Our display plant moves panel cassettes and heavy carriers between stations in a dust-free workshop, until now by hand trolley. We want a battery-powered driverless fork vehicle with a lifting mast to take over this work.

1. We need 20 vehicles a year. Each may weigh up to 850 kg empty, because of our goods lift.
2. The fork handles cassettes of up to 80 kg. The deck carries 800 kg, which a station lowers onto it.
3. Both loads stand on a flat frame 1,270 mm long and 910 mm wide. The deck also takes cassettes from the fork. It must centre a load that comes down 12 mm off in any direction.
4. Stations hold a cassette by its side edges, 600 to 1,300 mm above the floor. The middle 600 mm beneath it is open from the front and free for 300 mm downward. The vehicle must reach a cassette that stands wholly ahead of its deck.
5. It passes doors 1,200 mm wide with 50 mm to spare on each side. It is at most 2,050 mm high and 2,500 mm long.
6. Fully loaded, it runs at 40 m/min straight ahead and climbs 3%. It also moves sideways and turns on the spot, at 15 m/min or more. Floor joints are up to 5 mm high.
7. It finds its way without marks on the floor.
8. People share the aisles, so it will be assessed to ISO 3691-4. A stop button must be in reach on each side. Vehicle and load must hold still when the power fails.
9. It charges at our existing 48 V, 100 A posts. Their two sprung contacts meet the vehicle's left side 293 and 333 mm above the floor. It drives for four hours on a charge.
10. The outside is wiped daily with water and neutral detergent. It must not rust or flake, and the moving parts must shed as little as possible.
11. The battery and all control devices must be reachable without dismantling the body.

---

Distances run from the nose, heights from the floor.

**Where the weight goes**

1. *Wheel load.* The 800 kg load is centred 693 mm behind the nose, with axles at 205 and 1,825. The nose axle takes 800 × (1,825 − 693) / 1,620 = 559 kg, or 280 kg a wheel. My mass budget is 655 kg, but the pieces as drawn add up to about 748 kg, so I size with that. Split evenly, it adds 187 kg a wheel; the nose gets less, with mast, cabinet and battery aft of the middle. The 467 kg total suits wheels rated at 500 kg.

2. *Tipping.* At full reach the cassette is 0.86 m ahead of the nose axle: 80 × 0.86 = 69 kg·m. The fork, about 55 kg at 0.6 m, adds 33. Against these 102 kg·m, the tail wheels with their drives (52 kg at 1.62 m) and the battery (40 kg at 1.72 m) alone give 153.

**Getting a fork below its own deck**

3. *A U-shaped body.* The fork is 192 mm deep from beam to pad. Above a closed deck at 440 its pads could not go below 632, too high for a 600 mm shelf. A fork ahead of the deck needs 1,270 + 1,270 = 2,540 mm before mast and cabinet, too long. So the fork sinks into a channel 626 wide between two legs. Its pads travel from 490 to 1,480 and pass 10 mm below the load seats at 500.

4. *Reach shared by mast and tines.* The cassette must move 1,350 mm. Tines 1,280 long on a single stage would run off their beams. So the mast travels 700 on two size-25 rails, and the tines 650 on two more.

**Wheels that go sideways in a narrow leg**

5. *Mecanum wheels, 279 mm.* A steered wheel of that diameter does not swivel in a leg 187 wide, nor in the 237 that a body 1,100 wide would give. Four Mecanum wheels need no steering, but all must stay loaded. The nose pair therefore stands in a cradle that rocks ±1.5° on two 20 mm C45 pins in bronze bushes. That allows 21 mm across the 810 track. The front pin takes about 7.4 kN; 10 mm from the bulkhead this gives 74 N·m, or 97 N/mm².

6. *Right-angle reducers on the axles.* In line, a 150 mm motor and even a light 105 mm gearbox need 255 mm inboard of the bearings. A body 1,100 wide would leave 238. A hollow 50:1 reducer rides on the axle, and a torque arm holds it. A 750 W servo gives 2.4 × 50 × 0.92 = 110 N·m, against 240 allowed, or 791 N at the tread. Four wheels give 3.2 kN; 3% slope plus an assumed 3% rolling drag needs 1,548 × 9.81 × 0.06 = 911 N.

7. *Axles of 42CrMo4* run in a 6208 and a 6207, so the reducer carries no wheel load. At the outer bearing, 4.58 kN × 94 mm plus 110 N·m from side thrust gives 541 N·m, or 86 N/mm² at 40 mm diameter; with a notch factor of 2.5 that is 215, against some 400 in fatigue.

**Lifting and reaching**

8. *Lift.* Cassette, carriage and fork weigh about 170 kg, or 1.7 kN. A 32 × 10 ball screw through a 3:1 bevel gearbox gives 4.2 kN from a 750 W servo. The screw hangs from two 7205 bearings, so the load pulls it straight. A belt drive would leave the load hanging on the belt; here only keys and gears lie between screw and brake.

9. *Mast.* At full reach the carriage tilts with 785 N × 1.37 m + 540 N × 1.1 m = 1.7 kN·m. Its blocks, 360 apart, take 2.3 kN each. Each 90 × 50 × 6 upright sees about 25 N/mm².

10. *Mast travel.* A 400 W servo, a 25:1 gearbox and a 60 mm pinion give 970 N. The gearbox sees 29 of its 60 N·m. Moving 300 kg at 0.5 m/s² on a 3% slope takes about 240 N.

11. *Tines.* The same motor and gearbox drive an AT10 belt with 765 N. It pulls the near tine, and two doweled straps take the far one along. The beams are 60 × 80 × 4 tube: 392 N × 1,017 mm at the root gives 17 N/mm² from the cassette.

12. *End stops.* A limit sensor trips past each stroke. At 10 mm, steel meets two 12 J buffers. The worst case is the mast, with its drive cut by the sensor: ½ × 300 × 0.375² = 21 J against 24 J. The geared rotor is left out: above 0.6 kg·cm² it takes the rest, so its maker's figure must be checked and the mast slowed if need be.

**Catching the load**

13. Eight milled acetal blocks carry the deck load, 981 N each. Their horns leave 1,273 × 916 mm at the seats. A 30° lead-in adds 16 mm on each side.

**Seeing, power and cables**

14. Scanners look out 160 mm above the floor at nose and tail, and a third looks fore and aft from a post. The flanks have only distance sensors, so sideways travel and turning are held to 0.3 m/s.

15. The 48 V, 80 Ah battery lies low in the tail. Level driving takes 1,548 × 9.81 × 0.03 × 0.67 = 305 W, or about 380 W with losses, and controls at most 360 W: 3,840 / 740 = 5.2 h.

16. Cables to the wheels and the low scanners run under the channel floor, and those to the flanks along the legs. Chains of radius 75 serve the mast and one of radius 60 the carriage, 7.5 times their thickest cable. There are no hoses.

**Making twenty a year**

- No moulds or press tools: plate and sheet are laser-cut and bent, tubes sawn, most other pieces milled or turned.
- Frame: welded S235, coated, mostly behind the skins. The rail and rack bearers stand up through the channel floor, where paint would get wet and chip, so they are bare 304. The rack's bearer is welded to the frame with 309L filler and masked for the coating. Skins and most of mast and fork: 304, bare.
- Welding distorts, so rail seats are milled 1 mm deep afterwards, and bearers and eight of the twelve guide blocks are shimmed.
- Skin holes over the deck are 7 mm for M6, to take up the error over a long sheet.
- The belt clamp's dowel holes are drilled and reamed through both pieces at assembly. The clamp plate, spacer and jaw stay a set.
- Bought: wheels, servos, gearboxes, bearings, rails, ball screw, rack, belt, pulleys, cable chains, battery, scanners and controls.

**Putting it together**

1. Weld and coat the frame. Fit drives and axles, and pin in the cradle.
2. Fit bearers, battery shelf, nose apron, channel tray, reach rails and rack.
3. Build the mast on its trolley, and screw it to the reach blocks.
4. Run the carriage on from the top; fit stops, screw and head block.
5. Clamp the belt in its jaw, fit tines, straps and pads, then the clamp plate.
6. Fit side skins and load blocks, then backplate, controls and cabinet.
7. Fit wheels, door, battery and tail skin.

For service, the door opens a 720 × 480 hatch, with every control device in straight reach. The battery slides out once the tail skin is off.

**Check against the brief**

The model that follows does not yet show the changes asked for under 6, 10 and 11, nor the tines' lower torque limit asked for at the end. It must not be released without all of them; the one under 6 protects people.

1. Mass: met by estimate, 748 kg against 850; to be weighed. It is over my own budget.
2. Loads, 80 and 800 kg: no nominal stress above passes 97 N/mm², against some 205 at yield for 304, the softest steel there; to be proof-loaded. The deck plates, gussets and frame sides under the blocks must still be calculated.
3. Centring: met by the sizes, 17 mm lengthwise and 19 mm sideways; whether a light cassette slides freely off the fork's rubber facings is to be tested.
4. Heights: met, 490 to 1,480. Opening: met, 526 wide and 192 deep. Reach: met, with the cassette 22 mm ahead of the deck. The safety edge stands 24 mm proud low down, so in a flush-fronted station the cassette overhangs by 2 mm plus the stopping gap; the buyer must say whether that will do.
5. Size: met, 1,011 wide over the docking link and sensor screws, 1,848 high, 2,208 long over the safety edges.
6. Straight speed: met, 46 rpm gives 40 m/min. Slope: met by calculation. Joints: the cradle follows them, but climbing one fully loaded is to be tested. Sideways and turning: the drives reach 18 m/min, but among people this is not met, as the distance sensors stand up to 1 m apart. Safety scanners must cover each flank's whole length; their places, within 1,100 mm of width and clear of the charging posts, are to be worked out.
7. Navigation: to be tested.
8. ISO 3691-4: to be assessed. Stop buttons: one on the console and two on each side. The front ones are only 338 mm above the floor, 262 short of the 600 that ISO 13850 advises, so each flank of the cabinet has another, recessed, at 760. Their reach is to be assessed too. Holding: every servo has a spring brake; to be tested.
9. Charging contacts: heights met, with strips at 293 and 333 mm on the left; they lie 13 mm behind the skin, so the posts' spring travel must be asked for. Four hours: 5.2 estimated on a new battery run flat, to be tested; four take 77% of its charge, so the maker must confirm that an aged one gives it.
10. Wiping: met for the stainless skins and bearers. Rails, blocks, rack, pinion and ball screw would rust in plain steel, as daily wiping cannot promise to keep them dry, so they are bought with thin dense chrome plating. The open lock nut on the mast's head is plain steel and must get a cap. The parts list names the rails and blocks only by their type, so their plating and rating must be written on the order. The mast's lower blocks carry most: 1.6 kN·m / 0.96 m + 2.9 kN / 4 = 2.4 kN each, against the 20 I order. The screw carries 1.7 kN against 15, the rack 1.0 against 1.5. Whether the plating lasts on the rack's teeth is to be tested. Shedding: to be tested, since ball screw and belt run open; both must get covers, and the room for these is to be worked out.
11. Access: the control devices lie behind one door, but its six screws must give way to quick catches. The battery needs one cover taken off, the tail skin with its six screws and two leads. This is not met until that skin is hinged, with quick catches and leads that stay plugged in; its swing is to be worked out.

One more weak spot: at peak torque both 400 W drives would overload their gearbox shafts, rated at 1.5 kN across the shaft. The mast's pinion would see 2.4 kN and the tine belt 1.9 kN. The controller therefore holds both motors to their rated torque, a limit set at commissioning. The pinion's shaft then sees 970 N / cos 20° = 1.03 kN. Belt tension counts too: set to 350 N in each strand, it brings the other shaft to at most 765 + 700 = 1,465 N, but to 831 + 700 = 1,531 N if the gears lose nothing. The tine motor must therefore be held below its rated torque; how far, and at what belt tension, is to be worked out.

design.py (build123d, millimetres) builds the pieces and their assembly, and ends with product, the parts list, where each made piece names the folder of its shop programs. Part 1 of 5:

FILE: design.py
"""Stainless reach-fork AGV on four Mecanum wheels. The nose is at x = 0, the near side is -y."""
import math
from collections import defaultdict
from functools import cache

from build123d import *


CUT = Mode.SUBTRACT
UP, DOWN, FORE, AFT, NEAR, FAR = (0, 0, 1), (0, 0, -1), (-1, 0, 0), (1, 0, 0), (0, -1, 0), (0, 1, 0)
SIDES = (-1, 1)
CLEAR = {3: 3.4, 4: 4.5, 5: 5.5, 6: 6.6, 8: 9, 10: 11, 12: 13.5}
CLINCH = {3: (4.2, 6.3, 1.5), 4: (5.4, 7.9, 2), 5: (6.4, 8.7, 2), 6: (8.7, 11, 4)}     # clinch nuts: hole, body, height
PITCH = {3: 0.5, 4: 0.7, 5: 0.8, 6: 1, 8: 1.25, 10: 1.5, 12: 1.75}


def grid(a, b, centre=(0, 0)):
    """Four points, a by b apart."""
    return [(centre[0] + i * a / 2, centre[1] + k * b / 2) for i in SIDES for k in SIDES]


def square_on(circle, centre=(0, 0)):
    """Four points on a bolt circle, at 45 degrees."""
    return grid(circle / math.sqrt(2), circle / math.sqrt(2), centre)


def rail_holes(ends):
    """The holes of a size-25 rail, 60 apart, in a seat with these ends."""
    count = int((ends[1] - ends[0] - 46) // 60)
    return [sum(ends) / 2 + 60 * (k - count / 2) for k in range(count + 1)]


# ---- Body
HALF_WIDTH, SKIRT_Z, DECK_Z = 500, 60, 440
SIDE_END, TAIL_CHAMFER = 2100, 60
TAIL_X, HALF_TAIL = SIDE_END + TAIL_CHAMFER, HALF_WIDTH - TAIL_CHAMFER
SKIN, THIN = 2, 1.5
CHANNEL, FLOOR_Z, CHANNEL_END = 313, 203, 1750      # half width
ARCH_R = 158
SLOT_X, SLOT_Z = 2077, (113, 216)                   # scanner slot across the tail
NOSE_LAMP, NOSE_LAMP_Z, FACET_TOP = 110, (307, 327), 392
SIDE_SENSORS = [(32, 264), (484, 342), (1068, 342), (2066, 264)]
SENSOR_PLATE, SENSOR_EYE = (50, 80), (20, 38)
PLATE_SCREWS, SENSOR_SCREWS = grid(36, 66), [(0, -27), (0, 27)]
STOP_AT, HIGH_STOP_AT, STOP_CUP, BUTTON_HOLE = (779, 338), (1990, 760), (100, 100, 45), 22.3      # the high ones are in the cabinet's flanks
CHARGER_AT, CHARGER_CUP = (1284, 313), (234, 110, 40)
CHARGER_SCREWS, STRIP_PITCH = [(-50, 0), (50, 0)], 40
LINK_AT, LINK_SCREWS = (1433, 313), [(0, -26), (0, 26)]
DECK_SCREWS = [(431 + 353 * k, 335) for k in range(4)]
DECK_HOLE = 7                                       # for M6 in the skins' long deck strips, ISO 273 coarse
BLOCK_WIDTH, BLOCK_HIGH, BLOCK_SEAT, BLOCK_LEAD = 100, 88, 60, 30
END_BLOCK, SIDE_BLOCK = (95, 30, 10), (85, 0, 18)   # length, toe, flat of the horn
END_BLOCK_X, END_BLOCK_Y, SIDE_BLOCK_X, SIDE_BLOCK_Y = (0, 1385), 385, (320, 1070), 492
BLOCK_SCREW_IN, BLOCK_SCREW_PITCH, BLOCK_SCREW_SEAT, BLOCK_SLEEVE = 18, 56, 41, 10
TAIL_SCREWS, TAIL_HORN = [(y, 170) for y in (-285, -150, 150, 285)], 36
EDGE, EDGE_Z, EDGE_SCREWS, EDGE_LEAD = (600, 26, 24), 84, [(-250, 0), (0, 0), (250, 0)], 100    # safety edges across nose and tail
LEG_EDGE, LEG_EDGE_Y, LEG_EDGE_SCREWS = 130, 395, [(-45, 0), (45, 0)]      # and ahead of each nose wheel
APRON_X, APRON_STAY_Y, APRON_SCREWS = 60, 200, (135, 180)                   # the nose scanner looks out of a slot as low as the tail's
SCANNER_SCREWS, NOSE_SCANNER_X, TAIL_SCANNER_X, LEAD_Y = grid(40, 40), 30, 2122, -62
GROMMET = (16, 8, 17.6, 20)                         # hole, bore, barb, flange

# ---- Wheels
WHEEL_D, NOSE_AXLE, WHEELBASE = 279, 205, 1620
AXLE_Z, AXLES = WHEEL_D / 2, (NOSE_AXLE, NOSE_AXLE + WHEELBASE)
WHEEL_Y, WHEEL_WIDTH, DISC_D, DISC_RECESS = 405, 130, 266, 3
ROLLERS, ROLLER_CIRCLE, ROLLER_LENGTH, ROLLER_PIN = 8, 112, 120, 12
HUB_FACE = WHEEL_Y + WHEEL_WIDTH / 2 - DISC_RECESS
CAP_D, CAP_RIM, CAP_NOSE, CAP_BORE, CAP_HIGH, CAP_SEAT = 60, 4, 32, 20, 22, 12

# ---- Wheel drives: y counts out from the middle, x from the axle toward its motor
HUB_THREAD, WHEEL_SEAT, REDUCER_SEAT, COLLAR_D, SHANK_D = 28, 40, 30, 50, 39
OUTER_BEARING, INNER_BEARING, BEARING_EDGE = (40, 80, 18), (35, 72, 17), 1.1    # 6208 and 6207
HOUSING_Y, HOUSING_D, HOUSING_FLANGE, HOUSING_BOLTS, AXLE_COVER_T = (188, 320), 86, (140, 104, 22), grid(96, 72), 4
SPACER_Y, SPACER_TUBE = (HOUSING_Y[0] + INNER_BEARING[2], HOUSING_Y[1] - OUTER_BEARING[2]), (48.3, 4)
AXLE_ENDS, AXLE_THREAD, RELIEF = (46, HUB_FACE - 2), (174, HOUSING_Y[0] - 0.5), (32.6, 3)      # M35 x 1.5, and its relief groove
SLIP, TIGHT = -0.01, 0.005                          # on a seat's radius: keyed slip fit, k5 in a bearing
WHEEL_KEY, REDUCER_KEY = (12, 8, 5, 90, 405), (8, 7, 4, 80, 110)  # DIN 6885: width, height, seat depth, length, middle
WHEEL_RATIO, DRIVE_Y, GRUB_Y = 50, 150, 167
REDUCER, REDUCER_BOLTS = (110, 170, 50), grid(84, 84)               # cube, from the axle to the motor's flange, sleeve
ARM_T, ARM_EYE, ARM_PIN, ARM_BUSH = 10, (200, 112), 20, (34, 42, 14)    # torque arm: its eye, pin, and the bush's seat and collar

# ---- Frame and nose cradle
FRAME_T, FRAME_Y, FRAME_X, FRAME_BOTTOM = 8, 318, (6, SLOT_X - SKIN), 66
DECK_T, RIB_X, GUSSET_X = 6, (400, 950, 1630, 2000), (317, 1067, 1345)
NOSE_RIB_X, NOSE_RIB, NOSE_FLANGE = 30, 32, 36      # the nose ribs' place, the width of their legs, and of the first bulkhead's flange
FRAME_TOP = DECK_Z - SKIN - DECK_T
TAIL_TOP_SCREWS = [(s * (FRAME_Y + FRAME_T / 2), FRAME_TOP - TAIL_HORN / 2) for s in SIDES]
SHIM = 1                                            # as drawn; each shim is chosen to suit its weldment
BAY, BAY_Z, BAY_LOW = (-80, 360), (68, 194), 125    # a drive's bay leaves 40 behind the motor, to draw it off
DRIVE_T, PLATE_Y = 12, HOUSING_Y[1] - HOUSING_FLANGE[2]
ARM_PLATE_Y, ARM_PLATE_TOP, DRIVE_GUSSET_X = HOUSING_Y[0] - 4, 146, 76
CHEEK_T, CHEEK_TOP, PIVOT_GAP = 12, 178, 4
PIN_D, BUSH_D, PIN_FLANGE, PIN_HEAD, PIN_SCREWS = 20, 25, 50, 6, [(0, -18), (0, 18)]
PIN_SHANK = (PIN_D / 2 - 0.1, FRAME_T + PIVOT_GAP + CHEEK_T + 2)            # radius, with play for a welded frame, and length
BUSH = (PIN_D / 2, BUSH_D / 2 + 0.03, 16, PIVOT_GAP - SHIM - 0.2)           # radii of bore, press seat and flange; the flange's thickness
ROCK, ROCK_BUFFER, ROCK_BUFFER_Y = 1.5, (15, 8), 280
CRADLE_X = (NOSE_AXLE + BAY[0] - CHEEK_T, NOSE_AXLE + BAY[1] + CHEEK_T)
END_BULKHEADS = (CRADLE_X[0] - PIVOT_GAP - FRAME_T, AXLES[1] - BAY[0], FRAME_X[1] - FRAME_T)
BULKHEADS = (CRADLE_X[1] + PIVOT_GAP, 860, AXLES[1] - BAY[1] - FRAME_T)
DUCT_Y, DUCT_Z = (28, 115), (92, 150)               # cable windows in the bulkheads
BEARER, BEARER_X, BEARER_TOP = 60, (302, 1738), 216
BEARER_FOOT, BEARER_SCREWS = (30, 120, 10), [(0, -45), (0, 45)]
BEARER_PAD_Z = BEARER_TOP - BEARER - 2 * BEARER_FOOT[2] - SHIM
TRAY_SCREWS = [(x + FRAME_T / 2, y) for x in (END_BULKHEADS[0], *BULKHEADS) for y in (-60, 60)]
LEG_RISER = ((1655, 1725), (345, 440))
SHELF_T, SHELF_X, SHELF_SCREWS = 3, (1778, FRAME_X[1] - 2), [(1800, 229), (1985, 229)]
BATTERY, BATTERY_X, BATTERY_Z, BATTERY_EAR = (270, 520, 220), 1920, FLOOR_Z + SHELF_T, 3      # it slides out at the tail
BATTERY_SCREWS = grid(562, 100, (0, 125))           # y, and z above its base
BATTERY_LUG, BATTERY_OUT = 20, 130                  # its lugs meet two stops while it still rests on the shelf
BATTERY_PLUG, PLUG_Z = (26, 56, 60), 130

# ---- Profile rails, size 25, their milled seats and their end stops
RAIL_WIDE, RAIL_HIGH, RAIL_SEAT = 23, 22, 13
SEAT_DEEP, SEAT_Y, SEAT_R = 1, (-RAIL_WIDE / 2 - 2, RAIL_WIDE / 2), 7       # the rail lies against one edge
GUIDE_LONG, GUIDE_WIDE, GUIDE_HIGH, GUIDE_SCREWS = 84, 48, 40, grid(35, 35)
END_STOP, END_STOP_SCREWS, END_STOP_SEAT, STOP_SENSOR_X = (45, 30, 50), (-21, -36), 13, -7
BUFFER, BUFFER_Z, BUFFER_THREAD = (25, 20), 37, 10
STRIKER, STRIKER_AT, STRIKER_Z = (56, 31, 8), GUIDE_LONG / 2 + 2, RAIL_HIGH + 2     # meets the buffer ahead of a guide block
OVERRUN = 10                                        # from the end of a working stroke to its buffer; a limit sensor trips in between


def rail_ends(low, high):
    """From stop to stop, where the outer blocks work from low to high."""
    beyond = STRIKER_AT + STRIKER[2] + OVERRUN + BUFFER[1]
    return low - beyond, high + beyond


def stop_screws(ends, which=(0, 1)):
    return [ends[k] - SIDES[k] * x for k in which for x in END_STOP_SCREWS]


# ---- Mast: x counts from the front of the uprights
MAST_X, REACH, LIFT, STROKE = 1240, (-130, 570), (-170, 820), 650
UPRIGHT, MAST_Y, MAST_TOP, MAST_CAP = (90, 50, 6), 230, 1848, 6
MAST_IN, STAY, TIE_T, TIE_Y = MAST_Y - UPRIGHT[1], (25, 30, 2), 12, 195
TIE_X, HEAD_TIE_Z, MID_TIE_Z = UPRIGHT[0] + TIE_T, (1730, 1840), (600, 690)
TIE_LUG, TIE_SCREWS = (45, 90), [(165, -28), (165, 28)]
FOOT_SCREWS = [(MAST_Y - UPRIGHT[1] / 2, z) for z in (300, 356, 384, 412)]
REACH_Y, REACH_BLOCKS = 200, (-240, 240)
REACH_RAIL = rail_ends(MAST_X + REACH_BLOCKS[0] - REACH[1], MAST_X + REACH_BLOCKS[1] - REACH[0])
REACH_HOLES, REACH_RAIL_Z = rail_holes(REACH_RAIL), BEARER_TOP - SEAT_DEEP
TROLLEY, TROLLEY_Y, TROLLEY_T, WEB_T, WEB_TOP, WEB_HOLE = REACH_BLOCKS[1] + STRIKER_AT, 270, 12, 10, 435, (150, 364)
TROLLEY_Z = REACH_RAIL_Z + GUIDE_HIGH + SHIM + TROLLEY_T
TROLLEY_SCREWS = [(x + u, s * REACH_Y + v) for x in REACH_BLOCKS for s in SIDES for u, v in GUIDE_SCREWS]
PINION_AT, PINION_D, MODULE, GEAR_RATIO, WALL_T = (215, 80), 60, 2, 25, 4      # the reach drive and its guard
RACK_X, RACK_Y, RACK_SIZE, RACK_BEARER = (850, 1620), PINION_AT[1] + PINION_D / 2 + 10, 20, 30
RACK_HOLES = [RACK_X[0] + 35 + 175 * k for k in range(5)]
GEARBOX_LONG, GEARBOX_PILOT, GEARBOX_BOLTS, GEARBOX_SHAFT, GEARBOX_COLLAR, HUB_LONG = 105, 50, 70, 16, 6, 31
LIFT_RAIL_X, LIFT_BLOCKS = 45, (512, 872)
LIFT_RAIL = (TROLLEY_Z + 6, rail_ends(0, LIFT_BLOCKS[1] + LIFT[1])[1])
LIFT_HOLES = rail_holes(LIFT_RAIL) + stop_screws(LIFT_RAIL, [1])
SCREW_X, SCREW_D, SCREW_LEAD, JOURNAL, BEARING_D, BEARING_WIDE = 50, 32, 10, 25, 52, 15
LIFT_RATIO, LIFT_GEARBOX, LIFT_PILOT, LIFT_BOLTS, FOOT_JOURNAL = 3, (90, 105, 36), 60, grid(70, 70), 20    # gears join the screw to its motor's brake
SCREW_Z = (TROLLEY_Z + 6, TROLLEY_Z + LIFT_GEARBOX[0] + 2, 1770, 1812)     # foot, lower shoulder, upper shoulder, top
HEAD, HEAD_Z, HEAD_SCREWS = (97, 110), (1750, 1800), grid(80, 26, (0, 1775))
COVER_D, COVER_T, COVER_BOLTS, COVER_THREAD, HEAD_THREAD, SHOULDER_D = 78, 3, 66, 12, 20, 44
FLAG, FLAG_AT = 20, (-21, 635)                      # a square bar on each side of the carriage
FLAG_LEAD = (FLAG + OVERRUN) / 2                    # its leading edge trips a limit sensor halfway through the overrun
LIMITS = [(-1, FLAG_AT[1] + LIFT[0] - FLAG_LEAD), (1, FLAG_AT[1] + LIFT[1] + FLAG_LEAD), (-1, 1818)]    # side and height: lower limit, upper limit, headroom sensor
LIMIT_SCREWS, CONDUIT_X, CONDUIT_D = [(18, -7), (18, 7)], 63, 12
SPLITTER, SPLITTER_AT, SPLITTER_SCREWS = (30, 130, 22), (185, 185), [(0, -58), (0, 58)]     # gathers the leads of the mast's sensors
GUIDE_X, GUIDE_Y, GUIDE_Z = 135, (54, 120), (600, 1808)             # the lift chain's guide
GUIDE_FIXINGS = [(GUIDE_Y[1] - 10, z) for z in (657, 1760)]
CHAIN, REACH_CHAIN_R, LIFT_CHAIN_R = (38, 20), 75, 60               # cable chains: they bend at 7.5 diameters of their thickest cable
LIFT_CHAIN_Z, LIFT_CHAIN_Y = (1000, 1140), 80       # fixed end, centre of the loop
LIFT_CHAIN_X = GUIDE_X - THIN - CHAIN[1] - 2 * LIFT_CHAIN_R         # back of its moving run
REACH_CHAIN_X, REACH_CHAIN_Y = (920, MAST_X, 1500), 292             # loop, moving end, fixed end
REACH_CHAIN_TOP = FLOOR_Z + THIN + CHAIN[1] + 2 * REACH_CHAIN_R

# ---- Carriage and fork: x as for the mast, z as drawn
BEAM, BEAM_X, BEAM_Z, FORK_Y = (60, 80, 4), (-1364, -110), 468, 170
BEAM_TOP, FORK_IN, FORK_OUT = BEAM_Z + BEAM[1], FORK_Y - BEAM[0] / 2, FORK_Y + BEAM[0] / 2
SIDE_T, SEAT, CROSS_X, TIP_T = 12, (32, 10), -800, 6
NUT_Z, NUT_PLATE_X, NUT_PLATE_T, NUT_FLANGE = 612, (-36, 86), 12, 14
NUT_HOLES = [(0, s * 32.5) for s in SIDES] + square_on(65)          # DIN 69051 flange
TINE_BLOCKS = (-540, -255)
FORK_RAIL = rail_ends(TINE_BLOCKS[0] - STROKE, TINE_BLOCKS[1])
FORK_HOLES, FORK_RAIL_Z = rail_holes(FORK_RAIL), BEAM_TOP + SEAT[1] - SEAT_DEEP
TINE, TINE_X, TINE_CAP, PACKER_T = (60, 40, 4), (-1367, -93), 3, 15
PACKER_X = (TINE_BLOCKS[0] - STRIKER_AT + 1, TINE_BLOCKS[1] + STRIKER_AT - 1)
TINE_Z = FORK_RAIL_Z + GUIDE_HIGH + PACKER_T
TINE_TOP = TINE_Z + TINE[1]
TINE_SCREWS = [(x + u, v) for x in TINE_BLOCKS for u, v in GUIDE_SCREWS]
PAD_X, PAD_T, PAD_SCREWS = (-1300, -201), 6, [(-1260 + 280 * k, 0) for k in range(3)] + [(-390, 0)]
PAD_TIP, PAD_BEVEL, FACING_T = 2, 8, 2              # thickness and angle at the tip; the rubber that grips the load
PAD_LEAD = (PAD_T - PAD_TIP) / math.tan(math.radians(PAD_BEVEL))
STRAP, STRAP_X, STRAP_IN = (60, 6), (-600, -170), (15, 0)          # mid and root strap; their screws lie so far in from the tine's middle
STRAP_SCREWS, STRAP_DOWELS, DOWEL_D = (-10, 10), (-22, 22), 6       # along x
PULLEY_X, PULLEY_Z, PULLEY_TEETH, PULLEY_R, PULLEY_FLANGE = (-890, -70), 527, 24, 37.3, 82     # AT10
BELT_Y, BELT_WIDE, BELT_BACK, BELT_TOOTH, MOUNT_T = 227, 25, 2, 2.5, 8
IDLER_T, IDLER_SLEEVE, IDLER_SCREWS = 10, 35, grid(110, 22, (PULLEY_X[0], PULLEY_Z - 4))
CLAMP_X, CLAMP_WIDE, CLAMP_Y, CLAMP_T, CLAMP_Z = -152, 65, 251, 6, 639
CLAMP_SCREWS, JAW, JAW_SCREWS = [-24, -8, 8, 24], (65, 48, 12), grid(40, 36)
CLAMP_BAR, CLAMP_DOWELS, JAW_DOWELS, CLAMP_DOWEL_D = (621, 646), [(-16, 628), (16, 628)], (-12, 12), 5       # dowels carry the belt's pull
JAW_Z, BELT_PLATE = PULLEY_Z + PULLEY_R + BELT_BACK, (60, JAW[1], 12)
BELT_GROOVE = (BELT_WIDE + 1, BELT_BACK - 0.2)
TOOTH_GROOVE, TOOTH_GROOVES = (7, BELT_BACK + BELT_TOOTH + 0.1), range(-25, 26, 10)     # for six teeth of the AT10 belt
TINE_CHAIN, TINE_CHAIN_R, TINE_CHAIN_X, TINE_CHAIN_Y = (30, 15), 17.5, (-737, -1019, -1160), 224
CHAIN_TRAY_X, CHAIN_TRAY_Z, TRAY_LEGS = (-1370, -1113, -720), 586, ((-1370, -1305), (-1020, -980))      # tip, end of its high side, end
TIP_SENSOR, CLIP_X, PHOTO_SCREWS = (-1250, TINE_Z + TINE[1] / 2), -1146, [(6, -10), (6, 10)]
BRACKET_T, BRACKET_SCREWS = 5, [(45, -9), (45, 9)]  # from the tip sensor
TAB_X, TAB, TAB_SCREWS = -107, (18, 52), [(-4, 6), (4, 6)]     # at the near tine's root, from the middle of its side

# ---- Cabinet, post and hood
CABINET_X, GASKET, ROOF_Z, SLOPE_X, SLOPE = 1530, 3, 1163, 1940, 37.5
CABINET_Z, GASKET_FREE = DECK_Z + GASKET, 4.5      # the foam is squeezed by a third, down to steel spacers
ROOF_BEAM, ROOF_BEAM_Y = (30, 30, 2), 125           # under the post
CABINET_SCREWS = [(x, 475) for x in (1580, 1810, 2035)]            # driven from below, through the open leg
MOTOR_GATE, GATE_TOP = 120, 540
POCKET, POCKET_Z, POCKET_SENSOR, POCKET_HOLE = (75, 90), (535, 608), (1541, 470, 562), 16
TAIL_LAMP, TAIL_LAMP_Z, LENS_DEEP = 50, (860, 880), 14
DOOR, DOOR_Z, HATCH, DOOR_GRIP = (768, 530), 720, (720, 480), 18    # every device is in straight reach through the hatch
DOOR_SCREWS = [(y, z) for y in (-370, 0, 370) for z in (-250, 250)]
HOOK_Y, HOOK_DEEP = 250, 15
FAN_AT, FAN_SCREWS = (200, 110), grid(105, 105)
PANEL_DOWN, PANEL_SCREWS, CONSOLE_Y = 138, grid(192, 138), 250      # touch panel and buttons on the slope
ISOLATOR, ISOLATOR_Y, ISOLATOR_SCREWS = (90, 90, 75), 360, grid(68, 68)     # its handle is on the slope too
ANTENNA_AT, ANTENNA_HOLE = (1580, 190), 16.5
POST_X, POST_Y, POST_SHOULDER, POST_FOOT = (1690, 1768), 130, 1613, 6
WINDOW_Y, WINDOW_Z = 52, (1237, 1578)
POST_SCREWS, POST_DUCT = grid(100, 200, (sum(POST_X) / 2, 0)), (sum(POST_X) / 2, -91)
HOOD_X, HOOD_Y, HOOD_Z, HOOD_FLOOR = (1593, 1765), (100, 74), (1645, 1680, 1757), 3
LASER_X, LASER_PLATE_SCREWS = 1715, [(1606, -78), (1606, 78)]
HOOD_HOLE, HOOD_HOLE_X, HOOD_SLOTS = 16, 1626, [1648 + 19.5 * k for k in range(5)]

# ---- Backplate in the cabinet
BACK_X, BACK_Y, BACK_T, BACK_TOP, BACK_FLANGE = 1770, 400, 5, 980, 45
BACK_SLOT, BACK_SLOTS = (468, 512), ((-345, -255), (-60, 60), (255, 345))
TIE_HOLE, TIE_PITCH = 6, 30                         # the cables are tied to the edge of each slot; ties not drawn
BACK_SCREWS = [(BACK_X + 26, y) for y in (336, 372)]
BRACE_T, BRACE_X, BRACE_FOOT = 3, (BACK_X + 15, 2000), 38
BRACE_SCREWS, BRACE_FEET = [(BACK_X + 30, z) for z in (500, 720, 940)], [(x, BACK_Y + 24) for x in (1805, 1985)]
DEVICES = {     # width, height, depth, and places (y, z)
    "Servo drive": (50, 150, 110, [(-320 + 73 * k, 622) for k in range(7)]),
    "Contactor": (56, 70, 70, [(192, 620), (262, 620), (315, 745)]),
    "Main fuse": (36, 90, 45, [(330, 620)]),
    "Fuse block": (300, 50, 55, [(-55, 755)]),
    "Precharge unit": (50, 50, 40, [(227, 755)]),
    "Branch fuse": (22, 60, 60, [(330, 878)]),
    "Logic fuse": (22, 60, 60, [(292, 878)]),
    "Converter": (70, 130, 100, [(228, 878)]),
    "Safety controller": (70, 110, 110, [(-5, 878)]),
    "PLC": (130, 100, 80, [(-120, 878)]),
    "Navigation computer": (150, 130, 55, [(-275, 878)]),
    "Wireless client": (100, 50, 35, [(-290, 755)]),
    "Sounder": (50, 50, 40, [(150, 755)]),
}
BOARD, BOARD_AT, BOARD_SCREWS, BOARD_HIGH = (130, 90, 1.6), (112, 878), grid(120, 80), 10
BOARD_PLUGS = {name: (-45 + 15 * k, row) for row, names in (    # two-pole terminals along its upper and lower edge
    (37, ("wireless", "computer", "PLC", "safety", "panel", "fan", "supply")),
    (-37, ("control", "sounder", "sensors", "near nose lamp", "near tail lamp", "far nose lamp", "far tail lamp"))) for k, name in enumerate(names)}


# ---------------------------------------------------------------- sketch and feature helpers

def span(x, y, r=0, mode=Mode.ADD):
    """A rectangle from x[0] to x[1] and y[0] to y[1]."""
    with Locations((sum(x) / 2, sum(y) / 2)):
        size = abs(x[1] - x[0]), abs(y[1] - y[0])
        RectangleRounded(*size, r, mode=mode) if r else Rectangle(*size, mode=mode)


def about(middle, size):
    return middle - size / 2, middle + size / 2


def outline(*points, mode=Mode.ADD):
    Polygon(*points, align=None, mode=mode)


def mirrored(*points):
    """An outline that is symmetric about x = 0, from its right half."""
    outline(*points, *[(-x, y) for x, y in reversed(points)])


def holes(d, spots):
    with Locations(*spots):
        Circle(d / 2, mode=CUT)


def round_off(r, *corners):
    fillet([vertices().sort_by_distance((*c, 0))[0] for c in corners], r)


def bent(t, *points, r=None):
    """Section of bent sheet: the points run along one face, the metal lies to their left, the inner radius is r, or t."""
    face = [Vector(p) for p in points]
    left = [(b - a).normalized().rotate(Axis.Z, 90) for a, b in zip(face, face[1:])]
    mitres = [left[0], *((a + b) / (1 + a.dot(b)) for a, b in zip(left, left[1:])), left[-1]]
    back = [p + m * t for p, m in zip(face, mitres)]
    outline(*[(p.X, p.Y) for p in face + back[::-1]])
    for p, q, a, b in zip(face[1:], back[1:], left, left[1:]):
        outer, inner = (p, q) if a.cross(b).Z > 0 else (q, p)
        round_off((r or t) + t, (outer.X, outer.Y))
        round_off(r or t, (inner.X, inner.Y))


def block(x, y, z, mode=Mode.ADD):
    with Locations((sum(x) / 2, sum(y) / 2, sum(z) / 2)):
        Box(abs(x[1] - x[0]), abs(y[1] - y[0]), abs(z[1] - z[0]), mode=mode)


def rods(d, spots, way, length, mode=Mode.ADD):
    with Locations(*[Plane(spot, z_dir=way) for spot in spots]):
        Cylinder(d / 2, length, align=(Align.CENTER, Align.CENTER, Align.MIN), mode=mode)


def drill(d, spots, way, depth):
    rods(d, spots, way, depth, CUT)


def disc(d, z0, z1, mode=Mode.ADD):
    rods(d, [(0, 0, z0)], UP, z1 - z0, mode)


def on(z, spots):
    return [(x, y, z) for x, y in spots]


def countersink(d, spots, way):
    """Seats for ISO 10642 heads; way points into the metal."""
    with Locations(*[Plane(spot, z_dir=way) for spot in spots]):
        Cone(1.12 * d, d / 2, 0.62 * d, align=(Align.CENTER, Align.CENTER, Align.MIN), mode=CUT)


def lead_in(d, spot, way):
    """Chamfers a bore's mouth; way points into the metal."""
    with Locations(Plane(spot, z_dir=way)):
        Cone(d / 2 + 0.5, d / 2, 0.5, align=(Align.CENTER, Align.CENTER, Align.MIN), mode=CUT)


def turned(*profile, mode=Mode.ADD):
    """Revolves (radius, z) points about z."""
    with BuildSketch(Plane.XZ) as section:
        outline(*profile)
    revolve(section.sketch, Axis.Z, mode=mode)


def tube(w, h, wall, plane, length):
    """Hollow section with the mill's corner radii."""
    with BuildSketch(plane) as section:
        RectangleRounded(w, h, 1.5 * wall)
        RectangleRounded(w - 2 * wall, h - 2 * wall, 0.5 * wall, mode=CUT)
    extrude(section.sketch, amount=length)


def rail_pocket(ends, plane):
    """A rail's seat, milled into the face at plane."""
    with BuildSketch(plane) as seat:
        span(ends, SEAT_Y, SEAT_R)
    extrude(seat.sketch, amount=-SEAT_DEEP, mode=CUT)


def threads(d, spots, way, depth, male=False, pitch=None):
    """Threads of a bought part."""
    return [{"male": male, "d": d, "pitch": pitch or PITCH[d], "from": list(s), "to": list(Vector(s) + Vector(way) * depth)} for s in spots]


def cut_threads(listed):
    for t in listed:
        run = Vector(t["to"]) - Vector(t["from"])
        rods(t["d"], [t["from"]], run.normalized(), run.length, Mode.ADD if t["male"] else CUT)


def slope_plane(down=0, y=0):
    """The cabinet's slope, so far down from the ridge; x runs across, y up the slope."""
    a = math.radians(SLOPE)
    return Plane((SLOPE_X + down * math.cos(a), y, ROOF_Z - down * math.sin(a)), x_dir=FAR, z_dir=(math.sin(a), 0, math.cos(a)))


def slope_z(x):
    return ROOF_Z - (x - SLOPE_X) * math.tan(math.radians(SLOPE))


def block_screws(length):
    return [(length - BLOCK_SCREW_IN, s * BLOCK_SCREW_PITCH / 2) for s in SIDES]


def end_block_places(side):
    return [Location((x, side * END_BLOCK_Y, DECK_Z), (0, 0, turn)) for x, turn in zip(END_BLOCK_X, (0, 180))]


def side_block_places(side):
    return [Location((x, side * SIDE_BLOCK_Y, DECK_Z), (0, 0, -side * 90)) for x in SIDE_BLOCK_X]


def load_block_screws(side):
    blocks = [(p, END_BLOCK[0]) for p in end_block_places(side)] + [(p, SIDE_BLOCK[0]) for p in side_block_places(side)]
    return [tuple((place * Location(spot)).position)[:2] for place, length in blocks for spot in block_screws(length)]


def chain_screws(end, way):
    """The two screws of a cable chain's end link, which runs from end in the direction way."""
    return [end + way * 8, end + way * 22]


# ---------------------------------------------------------------- frame

def make_frame_side():
    with BuildPart() as p:
        with BuildSketch():
            span(FRAME_X, (FRAME_BOTTOM, FRAME_TOP))
            for x in ((440, 670), (700, 920), (1100, 1320), (1380, 1600), (1670, 1970)):
                span(x, (255, FRAME_TOP - 35), 25, CUT)
            for x in ((330, 545), (625, 830), (900, 1150), (1190, 1420), (1500, 1700)):
                span(x, (FRAME_BOTTOM + 45, 205), 25, CUT)
            for x in AXLES:
                span(about(x, HOUSING_FLANGE[0] + 8), (0, FLOOR_Z), 20, CUT)
            holes(6, SHELF_SCREWS)
            span((FRAME_X[1], TAIL_X - SKIN), (FRAME_TOP - TAIL_HORN, FRAME_TOP))
        extrude(amount=FRAME_T)
        drill(4, [(TAIL_X - SKIN, TAIL_TOP_SCREWS[0][1], FRAME_T / 2)], FORE, 12)
    return p.part


def bulkhead(notched):
    with BuildPart() as p:
        with BuildSketch():
            span((-FRAME_Y, FRAME_Y), (FRAME_BOTTOM, FLOOR_Z))
            for s in SIDES:
                span([s * y for y in DUCT_Y], DUCT_Z, 15, CUT)
                if notched:
                    span(about(s * REACH_Y, BEARER_FOOT[1] + 4), (BEARER_PAD_Z, FLOOR_Z), mode=CUT)
            holes(PIN_D, [(0, AXLE_Z)])
            holes(6, [(y, AXLE_Z + z) for y, z in PIN_SCREWS] + ([] if notched else TAIL_SCREWS))
        extrude(amount=FRAME_T)
        drill(4, [(y, FLOOR_Z, FRAME_T / 2) for x, y in TRAY_SCREWS[:2]], NEAR, 10)
        lead_in(PIN_D, (0, AXLE_Z, FRAME_T * notched), DOWN if notched else UP)
    return p.part


def make_bulkhead():
    return bulkhead(True)


def make_end_bulkhead():
    return bulkhead(False)


def make_rib():
    root, edge = FRAME_Y + FRAME_T, HALF_WIDTH - SKIN
    with BuildPart() as p:
        with BuildSketch():
            span((root, edge), (FRAME_BOTTOM, FRAME_TOP))
            span((root + 28, edge - 28), (270, FRAME_TOP - 25), 20, CUT)
            span((root + 28, edge - 28), (FRAME_BOTTOM + 28, 240), 20, CUT)
        extrude(amount=DECK_T)
    return p.part


def gusset(leg):
    root, edge, low = FRAME_Y + FRAME_T, HALF_WIDTH - 30, FRAME_TOP - 52
    with BuildPart() as p:
        with BuildSketch():
            outline((root, FRAME_TOP), (root, low), (edge, FRAME_TOP - 14), (edge, FRAME_TOP))
            if leg:
                span((root, root + leg), (FRAME_BOTTOM, FRAME_TOP))
                round_off(10, (root + leg, low))
        extrude(amount=DECK_T)
    return p.part


def make_gusset():
    """Carries the deck under a load block."""
    return gusset(0)


def make_nose_rib():
    """A gusset whose leg runs down the frame side, and takes the nose wheels' side thrust up into the deck."""
    return gusset(NOSE_RIB)


def make_nose_flange():
    """Makes an angle of the first bulkhead, which takes the nose wheels' pull through the rocker bush."""
    with BuildPart() as p:
        with BuildSketch():
            span((-NOSE_FLANGE, 0), (-FRAME_Y, FRAME_Y))
        extrude(amount=FRAME_T)
    return p.part


def make_deck_plate():
    with BuildPart() as p:
        with BuildSketch():
            span(FRAME_X, (FRAME_Y, HALF_WIDTH - 6))
            span(*LEG_RISER, 12, CUT)
            for x in ((130, 250), (450, 920), (1150, 1270), (1400, 1600), (1830, 1960)):
                span(x, (360, 450), 20, CUT)
            holes(6, DECK_SCREWS + BACK_SCREWS + BRACE_FEET + load_block_screws(1))
            holes(CLEAR[6], CABINET_SCREWS)
        extrude(amount=DECK_T)
    return p.part


def make_apron_stay():
    """Carries the nose apron, and backs it behind its safety edge."""
    back, shelf = APRON_X + SKIN, SLOT_Z[0] - 3 * SKIN
    with BuildPart() as p:
        with BuildSketch():
            outline((SKIN + 0.5, FRAME_BOTTOM), (END_BULKHEADS[0], FRAME_BOTTOM), (END_BULKHEADS[0], FLOOR_Z - 8), (back, FLOOR_Z - 8), (back, shelf), (SKIN + 0.5, shelf))
        extrude(amount=FRAME_T)
        drill(4, [(back, z, FRAME_T / 2) for z in APRON_SCREWS], AFT, 12)
    return p.part


def make_battery_post():
    with BuildPart() as p:
        with BuildSketch():
            span((BATTERY[1] / 2 + 5, FRAME_Y), about(BATTERY_Z + 125, 140))
            holes(6, [(y, BATTERY_Z + z) for y, z in BATTERY_SCREWS[2:]])
        extrude(amount=FRAME_T)
    return p.part


def make_rail_bearer():
    """Its seat is milled once its feet are welded on; it is then levelled on shims and screwed into the frame."""
    with BuildPart() as p:
        tube(BEARER, BEARER, 6, Plane.YZ.offset(BEARER_X[0]), BEARER_X[1] - BEARER_X[0])
        rail_pocket(REACH_RAIL, Plane.XY.offset(BEARER / 2))
        drill(6, [(x, 0, BEARER / 2) for x in REACH_HOLES + stop_screws(REACH_RAIL)], DOWN, 7)
    return p.part


def bearer_plate(t, hole):
    with BuildPart() as p:
        with BuildSketch():
            Rectangle(*BEARER_FOOT[:2])
            holes(hole, BEARER_SCREWS)
        extrude(amount=t)
    return p.part


def make_bearer_foot():
    return bearer_plate(BEARER_FOOT[2], 10)


def make_bearer_shim():
    return bearer_plate(SHIM, 10)


def make_bearer_pad():
    return bearer_plate(BEARER_FOOT[2], 8)


def make_rack_bearer():
    with BuildPart() as p:
        tube(RACK_BEARER, RACK_BEARER, 5, Plane.YZ.offset(RACK_X[0]), RACK_X[1] - RACK_X[0])
        drill(5, [(x, 0, RACK_BEARER / 2) for x in RACK_HOLES], DOWN, 6)
    return p.part


def make_drive_plate():
    """Carries an axle housing."""
    (near, far), (low, top) = BAY, BAY_Z
    with BuildPart() as p:
        with BuildSketch():
            outline((near, low), (far, low), (far, BAY_LOW), (170, BAY_LOW), (90, top), (-56, top), (near + 10, CHEEK_TOP - 8), (near, CHEEK_TOP - 8))
            holes(HOUSING_D + 0.4, [(0, AXLE_Z)])
            holes(10, [(x, AXLE_Z + z) for x, z in HOUSING_BOLTS])
        extrude(amount=DRIVE_T)
    return p.part


def make_arm_plate():
    """Holds the torque arm's pin, and with the gusset takes the wheel's tilting moment off the drive plate."""
    (near, far), low = BAY, BAY_Z[0]
    with BuildPart() as p:
        with BuildSketch():
            outline((near, low), (far, low), (far, BAY_LOW), (ARM_EYE[0] + 40, ARM_PLATE_TOP), (near, ARM_PLATE_TOP))
            with Locations((0, AXLE_Z + 20)):
                SlotCenterToCenter(40, 62, rotation=90, mode=CUT)
            holes(ARM_PIN + 0.2, [ARM_EYE])
        extrude(amount=FRAME_T)
    return p.part


def make_drive_gusset():
    inner, outer = ARM_PLATE_Y, PLATE_Y - DRIVE_T
    with BuildPart() as p:
        with BuildSketch():
            outline((inner, BAY_Z[0]), (outer, BAY_Z[0]), (outer, BAY_Z[1] - 4), (inner, ARM_PLATE_TOP))
        extrude(amount=FRAME_T)
    return p.part


def make_torque_pin():
    r, long = ARM_PIN / 2, ARM_PLATE_Y - DRIVE_Y + 2
    with BuildPart() as p:
        turned((0, 0), (r, 0), (r, long - 2), (r - 2, long), (0, long))
    return p.part


def make_torque_arm():
    """The reducer rides on the axle; this arm alone keeps it from turning."""
    half, eye = REDUCER[0] / 2 - 1, (ARM_EYE[0], ARM_EYE[1] - AXLE_Z)
    with BuildPart() as p:
        with BuildSketch():
            outline((-half, -half), (half, -half), (eye[0], eye[1] - 28), (eye[0], eye[1] + 28), (half, half), (-half, half))
            with Locations(eye):
                Circle(28)
            round_off(10, (-half, -half), (-half, half))
            holes(REDUCER[2] + 6, [(0, 0)])
            holes(CLEAR[8], REDUCER_BOLTS)
            holes(ARM_BUSH[0], [eye])
            holes(44, [(100, -10)])
        extrude(amount=ARM_T)
    return p.part


def make_front_cheek():
    with BuildPart() as p:
        with BuildSketch():
            span((-PLATE_Y, PLATE_Y), (BAY_Z[0], CHEEK_TOP))
            holes(BUSH_D, [(0, AXLE_Z)])
            holes(26, [(s * 42, 112) for s in SIDES])
        extrude(amount=CHEEK_T)
        drill(4, [(s * ROCK_BUFFER_Y, CHEEK_TOP, CHEEK_T / 2) for s in SIDES], NEAR, 12)
        lead_in(BUSH_D, (0, AXLE_Z, 0), UP)
    return p.part


def make_rear_cheek():
    """Its ends pass under the rail bearers."""
    with BuildPart() as p:
        with BuildSketch():
            mirrored((PLATE_Y, BAY_Z[0]), (PLATE_Y, BAY_LOW), (132, BAY_LOW), (100, CHEEK_TOP))
            holes(BUSH_D, [(0, AXLE_Z)])
            for s in SIDES:
                span((s * DUCT_Y[0], s * 85), DUCT_Z, 15, CUT)
        extrude(amount=CHEEK_T)
        lead_in(BUSH_D, (0, AXLE_Z, CHEEK_T), DOWN)
    return p.part


def make_stop_lug():
    with BuildPart() as p:
        with BuildSketch():
            span((0, 24), (-22, 22))
        extrude(amount=FRAME_T)
    return p.part


def make_rocker_bush():
    bore, seat, rim, lip = BUSH
    with BuildPart() as p:
        turned((bore, -CHEEK_T), (seat - 0.5, -CHEEK_T), (seat, 1 - CHEEK_T), (seat, 0), (rim, 0), (rim, lip), (bore + 0.5, lip), (bore, lip - 0.5))
    return p.part


def make_rocker_pin():
    (r, length), head = PIN_SHANK, PIN_FLANGE / 2
    with BuildPart() as p:
        turned((0, -length), (r - 1, -length), (r, 1 - length), (r, 0), (head, 0), (head, PIN_HEAD - 0.5), (head - 0.5, PIN_HEAD), (0, PIN_HEAD))
        drill(CLEAR[6], on(0, PIN_SCREWS), UP, PIN_HEAD)
    return p.part


def housing_flange():
    across, high, _ = HOUSING_FLANGE
    Circle(across / 2)
    Rectangle(across, high, mode=Mode.INTERSECT)
    holes(CLEAR[10], HOUSING_BOLTS)


def housing_bore():
    """From the flange inward: the outer bearing is held, the inner one floats."""
    (end, face), outer, inner = HOUSING_Y, OUTER_BEARING[1] / 2, INNER_BEARING[1] / 2
    step = SPACER_Y[0] + 3
    return [(outer + 0.5, face), (outer, face - 0.5), (outer, SPACER_Y[1]), (inner + 0.5, SPACER_Y[1]), (inner + 0.5, step + 2), (inner, step), (inner, end + 1), (inner + 1, end)]


def make_axle_housing():
    """Both bearing seats are bored in one chucking."""
    (end, face), r = HOUSING_Y, HOUSING_D / 2
    with BuildPart() as p:
        with BuildSketch(Plane.XY.offset(PLATE_Y)):
            housing_flange()
        extrude(amount=face - PLATE_Y)
        turned((0, end), (r - 1, end), (r, end + 1), (r, PLATE_Y), (0, PLATE_Y))
        turned((0, face), *housing_bore(), (0, end), mode=CUT)
    return p.part


def make_axle_cover():
    """Clamps the outer bearing in its housing, against the Mecanum wheel's thrust."""
    with BuildPart() as p:
        with BuildSketch():
            housing_flange()
            holes(INNER_BEARING[1], [(0, 0)])
        extrude(amount=AXLE_COVER_T)
    return p.part


def make_axle_spacer():
    outside, wall = SPACER_TUBE
    with BuildPart() as p:
        disc(outside, *SPACER_Y)
        disc(outside - 2 * wall, *SPACER_Y, CUT)
    return p.part


def axle_profiles():
    """From each end to the collar: (radius, z), with a third number where a fillet leads to the point."""
    (a, d), collar, hub, shank = AXLE_ENDS, COLLAR_D / 2, WHEEL_Y - WHEEL_WIDTH / 2, SHANK_D / 2
    reducer, wheel, inner, outer = REDUCER_SEAT / 2 + SLIP, WHEEL_SEAT / 2 + SLIP, INNER_BEARING[0] / 2 + TIGHT, OUTER_BEARING[0] / 2 + TIGHT
    thread, face = AXLE_THREAD[0], HOUSING_Y[1]
    return ([(reducer - 1, a), (reducer, a + 1), (reducer, thread), (inner - 1, thread), (inner, thread + 1), (inner, SPACER_Y[0] + 2), (shank, SPACER_Y[0] + 8),
             (shank, SPACER_Y[1] - 4), (outer, SPACER_Y[1] - 2), (outer, face - 1), (outer + 1, face, 1), (collar, face)],
            [(wheel - 1, d), (wheel, d - 1), (wheel, hub + 2), (wheel + 2, hub, 2), (collar, hub)])


def make_axle():
    """A collar and a lock nut hold it in its bearings."""
    (a, d), (inward, outward) = AXLE_ENDS, axle_profiles()
    with BuildPart() as p:
        with BuildSketch(Plane.XZ):
            with BuildLine():
                Polyline(inward[0][:2], (0, a), (0, d), outward[0][:2])
                Line(inward[-1], outward[-1])
                for profile, way in ((inward, 1), (outward, -1)):
                    for start, end in zip(profile, profile[1:]):
                        RadiusArc(start[:2], end[:2], way * end[2]) if end[2:] else Line(start[:2], end)
            make_face()
            span((RELIEF[0] / 2, COLLAR_D), (AXLE_THREAD[1], AXLE_THREAD[1] + RELIEF[1]), mode=CUT)
        revolve(axis=Axis.Z)
        drill(12, [(0, 0, d)], DOWN, HUB_THREAD)
        for (wide, high, deep, long, at), seat in ((WHEEL_KEY, WHEEL_SEAT), (REDUCER_KEY, REDUCER_SEAT)):
            with BuildSketch(Plane((0, seat / 2 - deep, at), x_dir=UP, z_dir=FAR)):
                SlotOverall(long, wide)
            extrude(amount=high, mode=CUT)
    return p.part


def make_hub_cap():
    with BuildPart() as p:
        turned((CLEAR[12] / 2, 0), (CAP_D / 2, 0), (CAP_D / 2, CAP_RIM), (CAP_NOSE / 2, CAP_HIGH), (CAP_BORE / 2, CAP_HIGH), (CAP_BORE / 2, CAP_SEAT), (CLEAR[12] / 2, CAP_SEAT))
    return p.part


def make_battery_shelf():
    with BuildPart() as p:
        with BuildSketch(Plane.YZ.offset(SHELF_X[0])):
            bent(SHELF_T, (-FRAME_Y, FLOOR_Z + 45), (-FRAME_Y, FLOOR_Z), (FRAME_Y, FLOOR_Z), (FRAME_Y, FLOOR_Z + 45))
        extrude(amount=SHELF_X[1] - SHELF_X[0])
        drill(CLEAR[6], [(x, -FRAME_Y, z) for x, z in SHELF_SCREWS], FAR, 2 * FRAME_Y)
    return p.part


def make_battery_stop():
    """The battery is tipped over it by its handles, onto a trolley."""
    with BuildPart() as p:
        with BuildSketch():
            Rectangle(BATTERY_LUG, BATTERY_LUG)
        extrude(amount=FRAME_T)
    return p.part


def stop_sensor_screws():
    return [(STOP_SENSOR_X - u, END_STOP[1] / 2, BUFFER_Z + v) for u, v in LIMIT_SCREWS]


def make_end_stop():
    long, wide, high = END_STOP
    with BuildPart() as p:
        with BuildSketch():
            span((-long, 0), about(0, wide))
        extrude(amount=high)
        drill(CLEAR[6], [(x, 0, 0) for x in END_STOP_SCREWS], UP, high)
        drill(11, [(x, 0, END_STOP_SEAT) for x in END_STOP_SCREWS], UP, high)
        drill(6, [(0, 0, BUFFER_Z)], FORE, BUFFER_THREAD)
        drill(3, stop_sensor_screws(), NEAR, 6)
    return p.part


def make_striker():
    with BuildPart() as p:
        with BuildSketch():
            span(about(0, STRIKER[0]), (STRIKER_Z, STRIKER_Z + STRIKER[1]))
        extrude(amount=STRIKER[2])
    return p.part


def make_block_shim():
    with BuildPart() as p:
        with BuildSketch():
            RectangleRounded(56, GUIDE_WIDE, 2)
            holes(CLEAR[6], GUIDE_SCREWS)
        extrude(amount=SHIM)
    return p.part


# ---------------------------------------------------------------- body skins

def side_skin(charging):
    """The near side skin with its deck strip and its tail chamfer."""
    out, square = -HALF_WIDTH, SIDE_END - 2 * SKIN * math.tan(math.pi / 8)
    sill = (AXLES[0] + ARCH_R + 15, AXLES[1] - ARCH_R - 15)
    with BuildPart() as p:
        with BuildSketch(Plane.YZ):
            bent(SKIN, (-CHANNEL, DECK_Z), (out, DECK_Z), (out, SKIRT_Z))
        extrude(amount=square - 3)
        block((square - 6, square), (out, 0), (DECK_Z - 3 * SKIN, DECK_Z), CUT)
        with BuildSketch(Plane.XY.offset(SKIRT_Z)):
            bent(SKIN, (square - 3, out), (SIDE_END, out), (TAIL_X, -HALF_TAIL))
        extrude(amount=DECK_Z - SKIRT_Z)
        block((SLOT_X, TAIL_X + 1), (out, 0), (SLOT_Z[0] - SKIN - 0.5, SLOT_Z[1] + SKIN + 0.5), CUT)
        with BuildSketch(Plane.XZ.offset(HALF_WIDTH)):
            for x in AXLES:
                with Locations((x, AXLE_Z - ARCH_R)):
                    SlotCenterToCenter(2 * ARCH_R, 2 * ARCH_R, rotation=90)
            outline((0, NOSE_LAMP_Z[0]), (NOSE_LAMP, NOSE_LAMP_Z[0]), (NOSE_LAMP, NOSE_LAMP_Z[1]), (0, FACET_TOP))
            span((sill[0] - 3, sill[1] + 3), (SKIRT_Z, SKIRT_Z + 3 * SKIN))
            for (x, z), (w, h, _) in [(STOP_AT, STOP_CUP)] + [(CHARGER_AT, CHARGER_CUP)] * charging:
                span(about(x, w), about(z, h), 2)
            for x, z in SIDE_SENSORS:
                span(about(x, 24), about(z, 66), 3)
        extrude(amount=-SKIN, mode=CUT)
        with BuildSketch(Plane.YZ.offset(sill[0])):
            bent(SKIN, (out, SKIRT_Z + 10), (out, SKIRT_Z), (out + 20, SKIRT_Z))
        extrude(amount=sill[1] - sill[0])
        drill(CLINCH[4][0], [(x + u, out, z + v) for x, z in SIDE_SENSORS for u, v in PLATE_SCREWS], FAR, SKIN)
        if charging:
            drill(CLINCH[3][0], [(LINK_AT[0] + u, out, LINK_AT[1] + v) for u, v in LINK_SCREWS], FAR, SKIN)
            drill(14, [(LINK_AT[0], out, LINK_AT[1])], FAR, SKIN)
        with BuildSketch(Plane.XY.offset(DECK_Z)):
            span((LEG_RISER[0][0] - 4, LEG_RISER[0][1] + 4), (4 - LEG_RISER[1][0], -4 - LEG_RISER[1][1]), 16)
            with Locations(*[(x, -y) for x, y in DECK_SCREWS + CABINET_SCREWS + BACK_SCREWS + BRACE_FEET + load_block_screws(1)]):
                Circle(DECK_HOLE / 2)
        extrude(amount=-SKIN, mode=CUT)
    return p.part


def make_near_skin():
    return side_skin(True)


def make_far_skin():
    return mirror(side_skin(False), Plane.XZ)


def make_nose_plate():
    edge, inner, top = HALF_WIDTH - SKIN, HALF_WIDTH - NOSE_LAMP, DECK_Z - SKIN
    with BuildPart() as p:
        with BuildSketch():
            outline((CHANNEL - 2, SKIRT_Z), (edge, SKIRT_Z), (edge, NOSE_LAMP_Z[0]), (inner, NOSE_LAMP_Z[0]), (inner, NOSE_LAMP_Z[1]),
                    (edge, FACET_TOP), (edge, top), (CHANNEL - 2, top))
            round_off(SKIN, (edge, top))
            holes(CLEAR[4], [(LEG_EDGE_Y + y, EDGE_Z) for y, z in LEG_EDGE_SCREWS])
            holes(10, [(LEG_EDGE_Y, EDGE_Z)])
        extrude(amount=SKIN)
    return p.part

def facet_corners(side):
    """The facet above the nose lamp: its two lower corners and its tip."""
    y = HALF_WIDTH - SKIN
    return Vector(SKIN, side * (HALF_WIDTH - NOSE_LAMP), NOSE_LAMP_Z[1]), Vector(NOSE_LAMP, side * y, NOSE_LAMP_Z[1]), Vector(SKIN, side * y, FACET_TOP)


def make_nose_facet():
    a, b, tip = facet_corners(1)
    half, high = (b - a).length / 2, (tip - (a + b) / 2).length
    with BuildPart() as p:
        with BuildSketch():
            outline((-half, 0), (half, 0), (0, high))
        extrude(amount=SKIN)
    return p.part


def make_lamp_ledge():
    with BuildPart() as p:
        with BuildSketch():
            span((0, NOSE_LAMP), (0, NOSE_LAMP))
        extrude(amount=SKIN)
    return p.part


def make_nose_lens():
    leg = NOSE_LAMP - 2 * SKIN
    with BuildPart() as p:
        with BuildSketch():
            outline((0, 0), (leg, 0), (leg, 4), (4, leg), (0, leg))
            round_off(12, (0, 0))
        extrude(amount=NOSE_LAMP_Z[1] - NOSE_LAMP_Z[0])
    return p.part


def cup(w, h, deep, spots):
    """A pan that is welded behind the skin; its rim is at z = 0."""
    with BuildPart() as p:
        for plane, across, along in ((Plane.XZ, w, h), (Plane.YZ, h, w)):
            x = across / 2 + SKIN
            with BuildSketch(plane):
                bent(SKIN, (-x, 0), (-x, -deep), (x, -deep), (x, 0))
            extrude(amount=along / 2 - SKIN - 0.5, both=True)
        for d, at in spots:
            drill(d, on(-deep, at), UP, SKIN)
    return p.part


def make_button_cup():
    return cup(*STOP_CUP, [(BUTTON_HOLE, [(0, 0)])])


def make_charger_cup():
    return cup(*CHARGER_CUP, [(CLINCH[5][0], CHARGER_SCREWS), (18, [(0, s * STRIP_PITCH / 2) for s in SIDES])])


def make_sensor_plate():
    with BuildPart() as p:
        with BuildSketch():
            RectangleRounded(*SENSOR_PLATE, 3)
            Rectangle(SENSOR_EYE[0] + 0.5, SENSOR_EYE[1] + 0.5, mode=CUT)
            holes(CLEAR[4], PLATE_SCREWS)
            holes(CLEAR[3], SENSOR_SCREWS)
        extrude(amount=SKIN)
    return p.part


def make_channel_tray():
    """Floor and walls of the channel between the legs"""
    wall, top, floor, relief = CHANNEL + THIN, DECK_Z - SKIN, FLOOR_Z + THIN, 4
    with BuildPart() as p:
        with BuildSketch(Plane.YZ.offset(APRON_X)):
            bent(THIN, (-wall, top), (-wall, FLOOR_Z), (wall, FLOOR_Z), (wall, top), r=2)
        extrude(amount=CHANNEL_END - APRON_X - relief)
        with BuildSketch(Plane.YZ.offset(relief)):
            for s in SIDES:
                span((s * CHANNEL, s * wall), (floor + relief, top))
        extrude(amount=APRON_X - relief)
        with BuildSketch(Plane.XZ):
            bent(THIN, (APRON_X, FLOOR_Z), (CHANNEL_END, FLOOR_Z), (CHANNEL_END, top), r=2)
        extrude(amount=CHANNEL - 3, both=True)
        with BuildSketch(Plane.XY.offset(FLOOR_Z)):
            for s in SIDES:
                span((BEARER_X[0] - 2, BEARER_X[1] + 2), about(s * REACH_Y, BEARER + 4))
            span((RACK_X[0] - 2, RACK_X[1] + 2), about(RACK_Y, RACK_BEARER + 4))
        extrude(amount=THIN, mode=CUT)
        drill(CLEAR[4], on(floor, TRAY_SCREWS), DOWN, THIN)
        drill(CLEAR[3], [(x, s * REACH_CHAIN_Y, floor) for x in chain_screws(REACH_CHAIN_X[2], -1) for s in SIDES], DOWN, THIN)
    return p.part


def apron_screws():
    return [(s * (APRON_STAY_Y - FRAME_T / 2), z) for s in SIDES for z in APRON_SCREWS]


def make_nose_apron():
    """Between the legs: its safety edge stands proud of them, and its scanner sweeps 160 above the floor"""
    shelf = SLOT_Z[0]
    with BuildPart() as p:
        with BuildSketch(Plane.XZ):
            bent(SKIN, (APRON_X, FLOOR_Z - 0.5), (APRON_X, shelf), (0, shelf), (0, SKIRT_Z))
        extrude(amount=CHANNEL - 3, both=True)
        drill(CLEAR[4], [(0, y, EDGE_Z) for y, z in EDGE_SCREWS] + [(APRON_X, y, z) for y, z in apron_screws()], AFT, SKIN)
        drill(10, [(0, EDGE_LEAD, EDGE_Z)], AFT, SKIN)
        drill(GROMMET[0], [(APRON_X, LEAD_Y, AXLE_Z)], AFT, SKIN)
        drill(CLEAR[3], [(NOSE_SCANNER_X + x, y, shelf) for x, y in SCANNER_SCREWS], DOWN, SKIN)
    return p.part
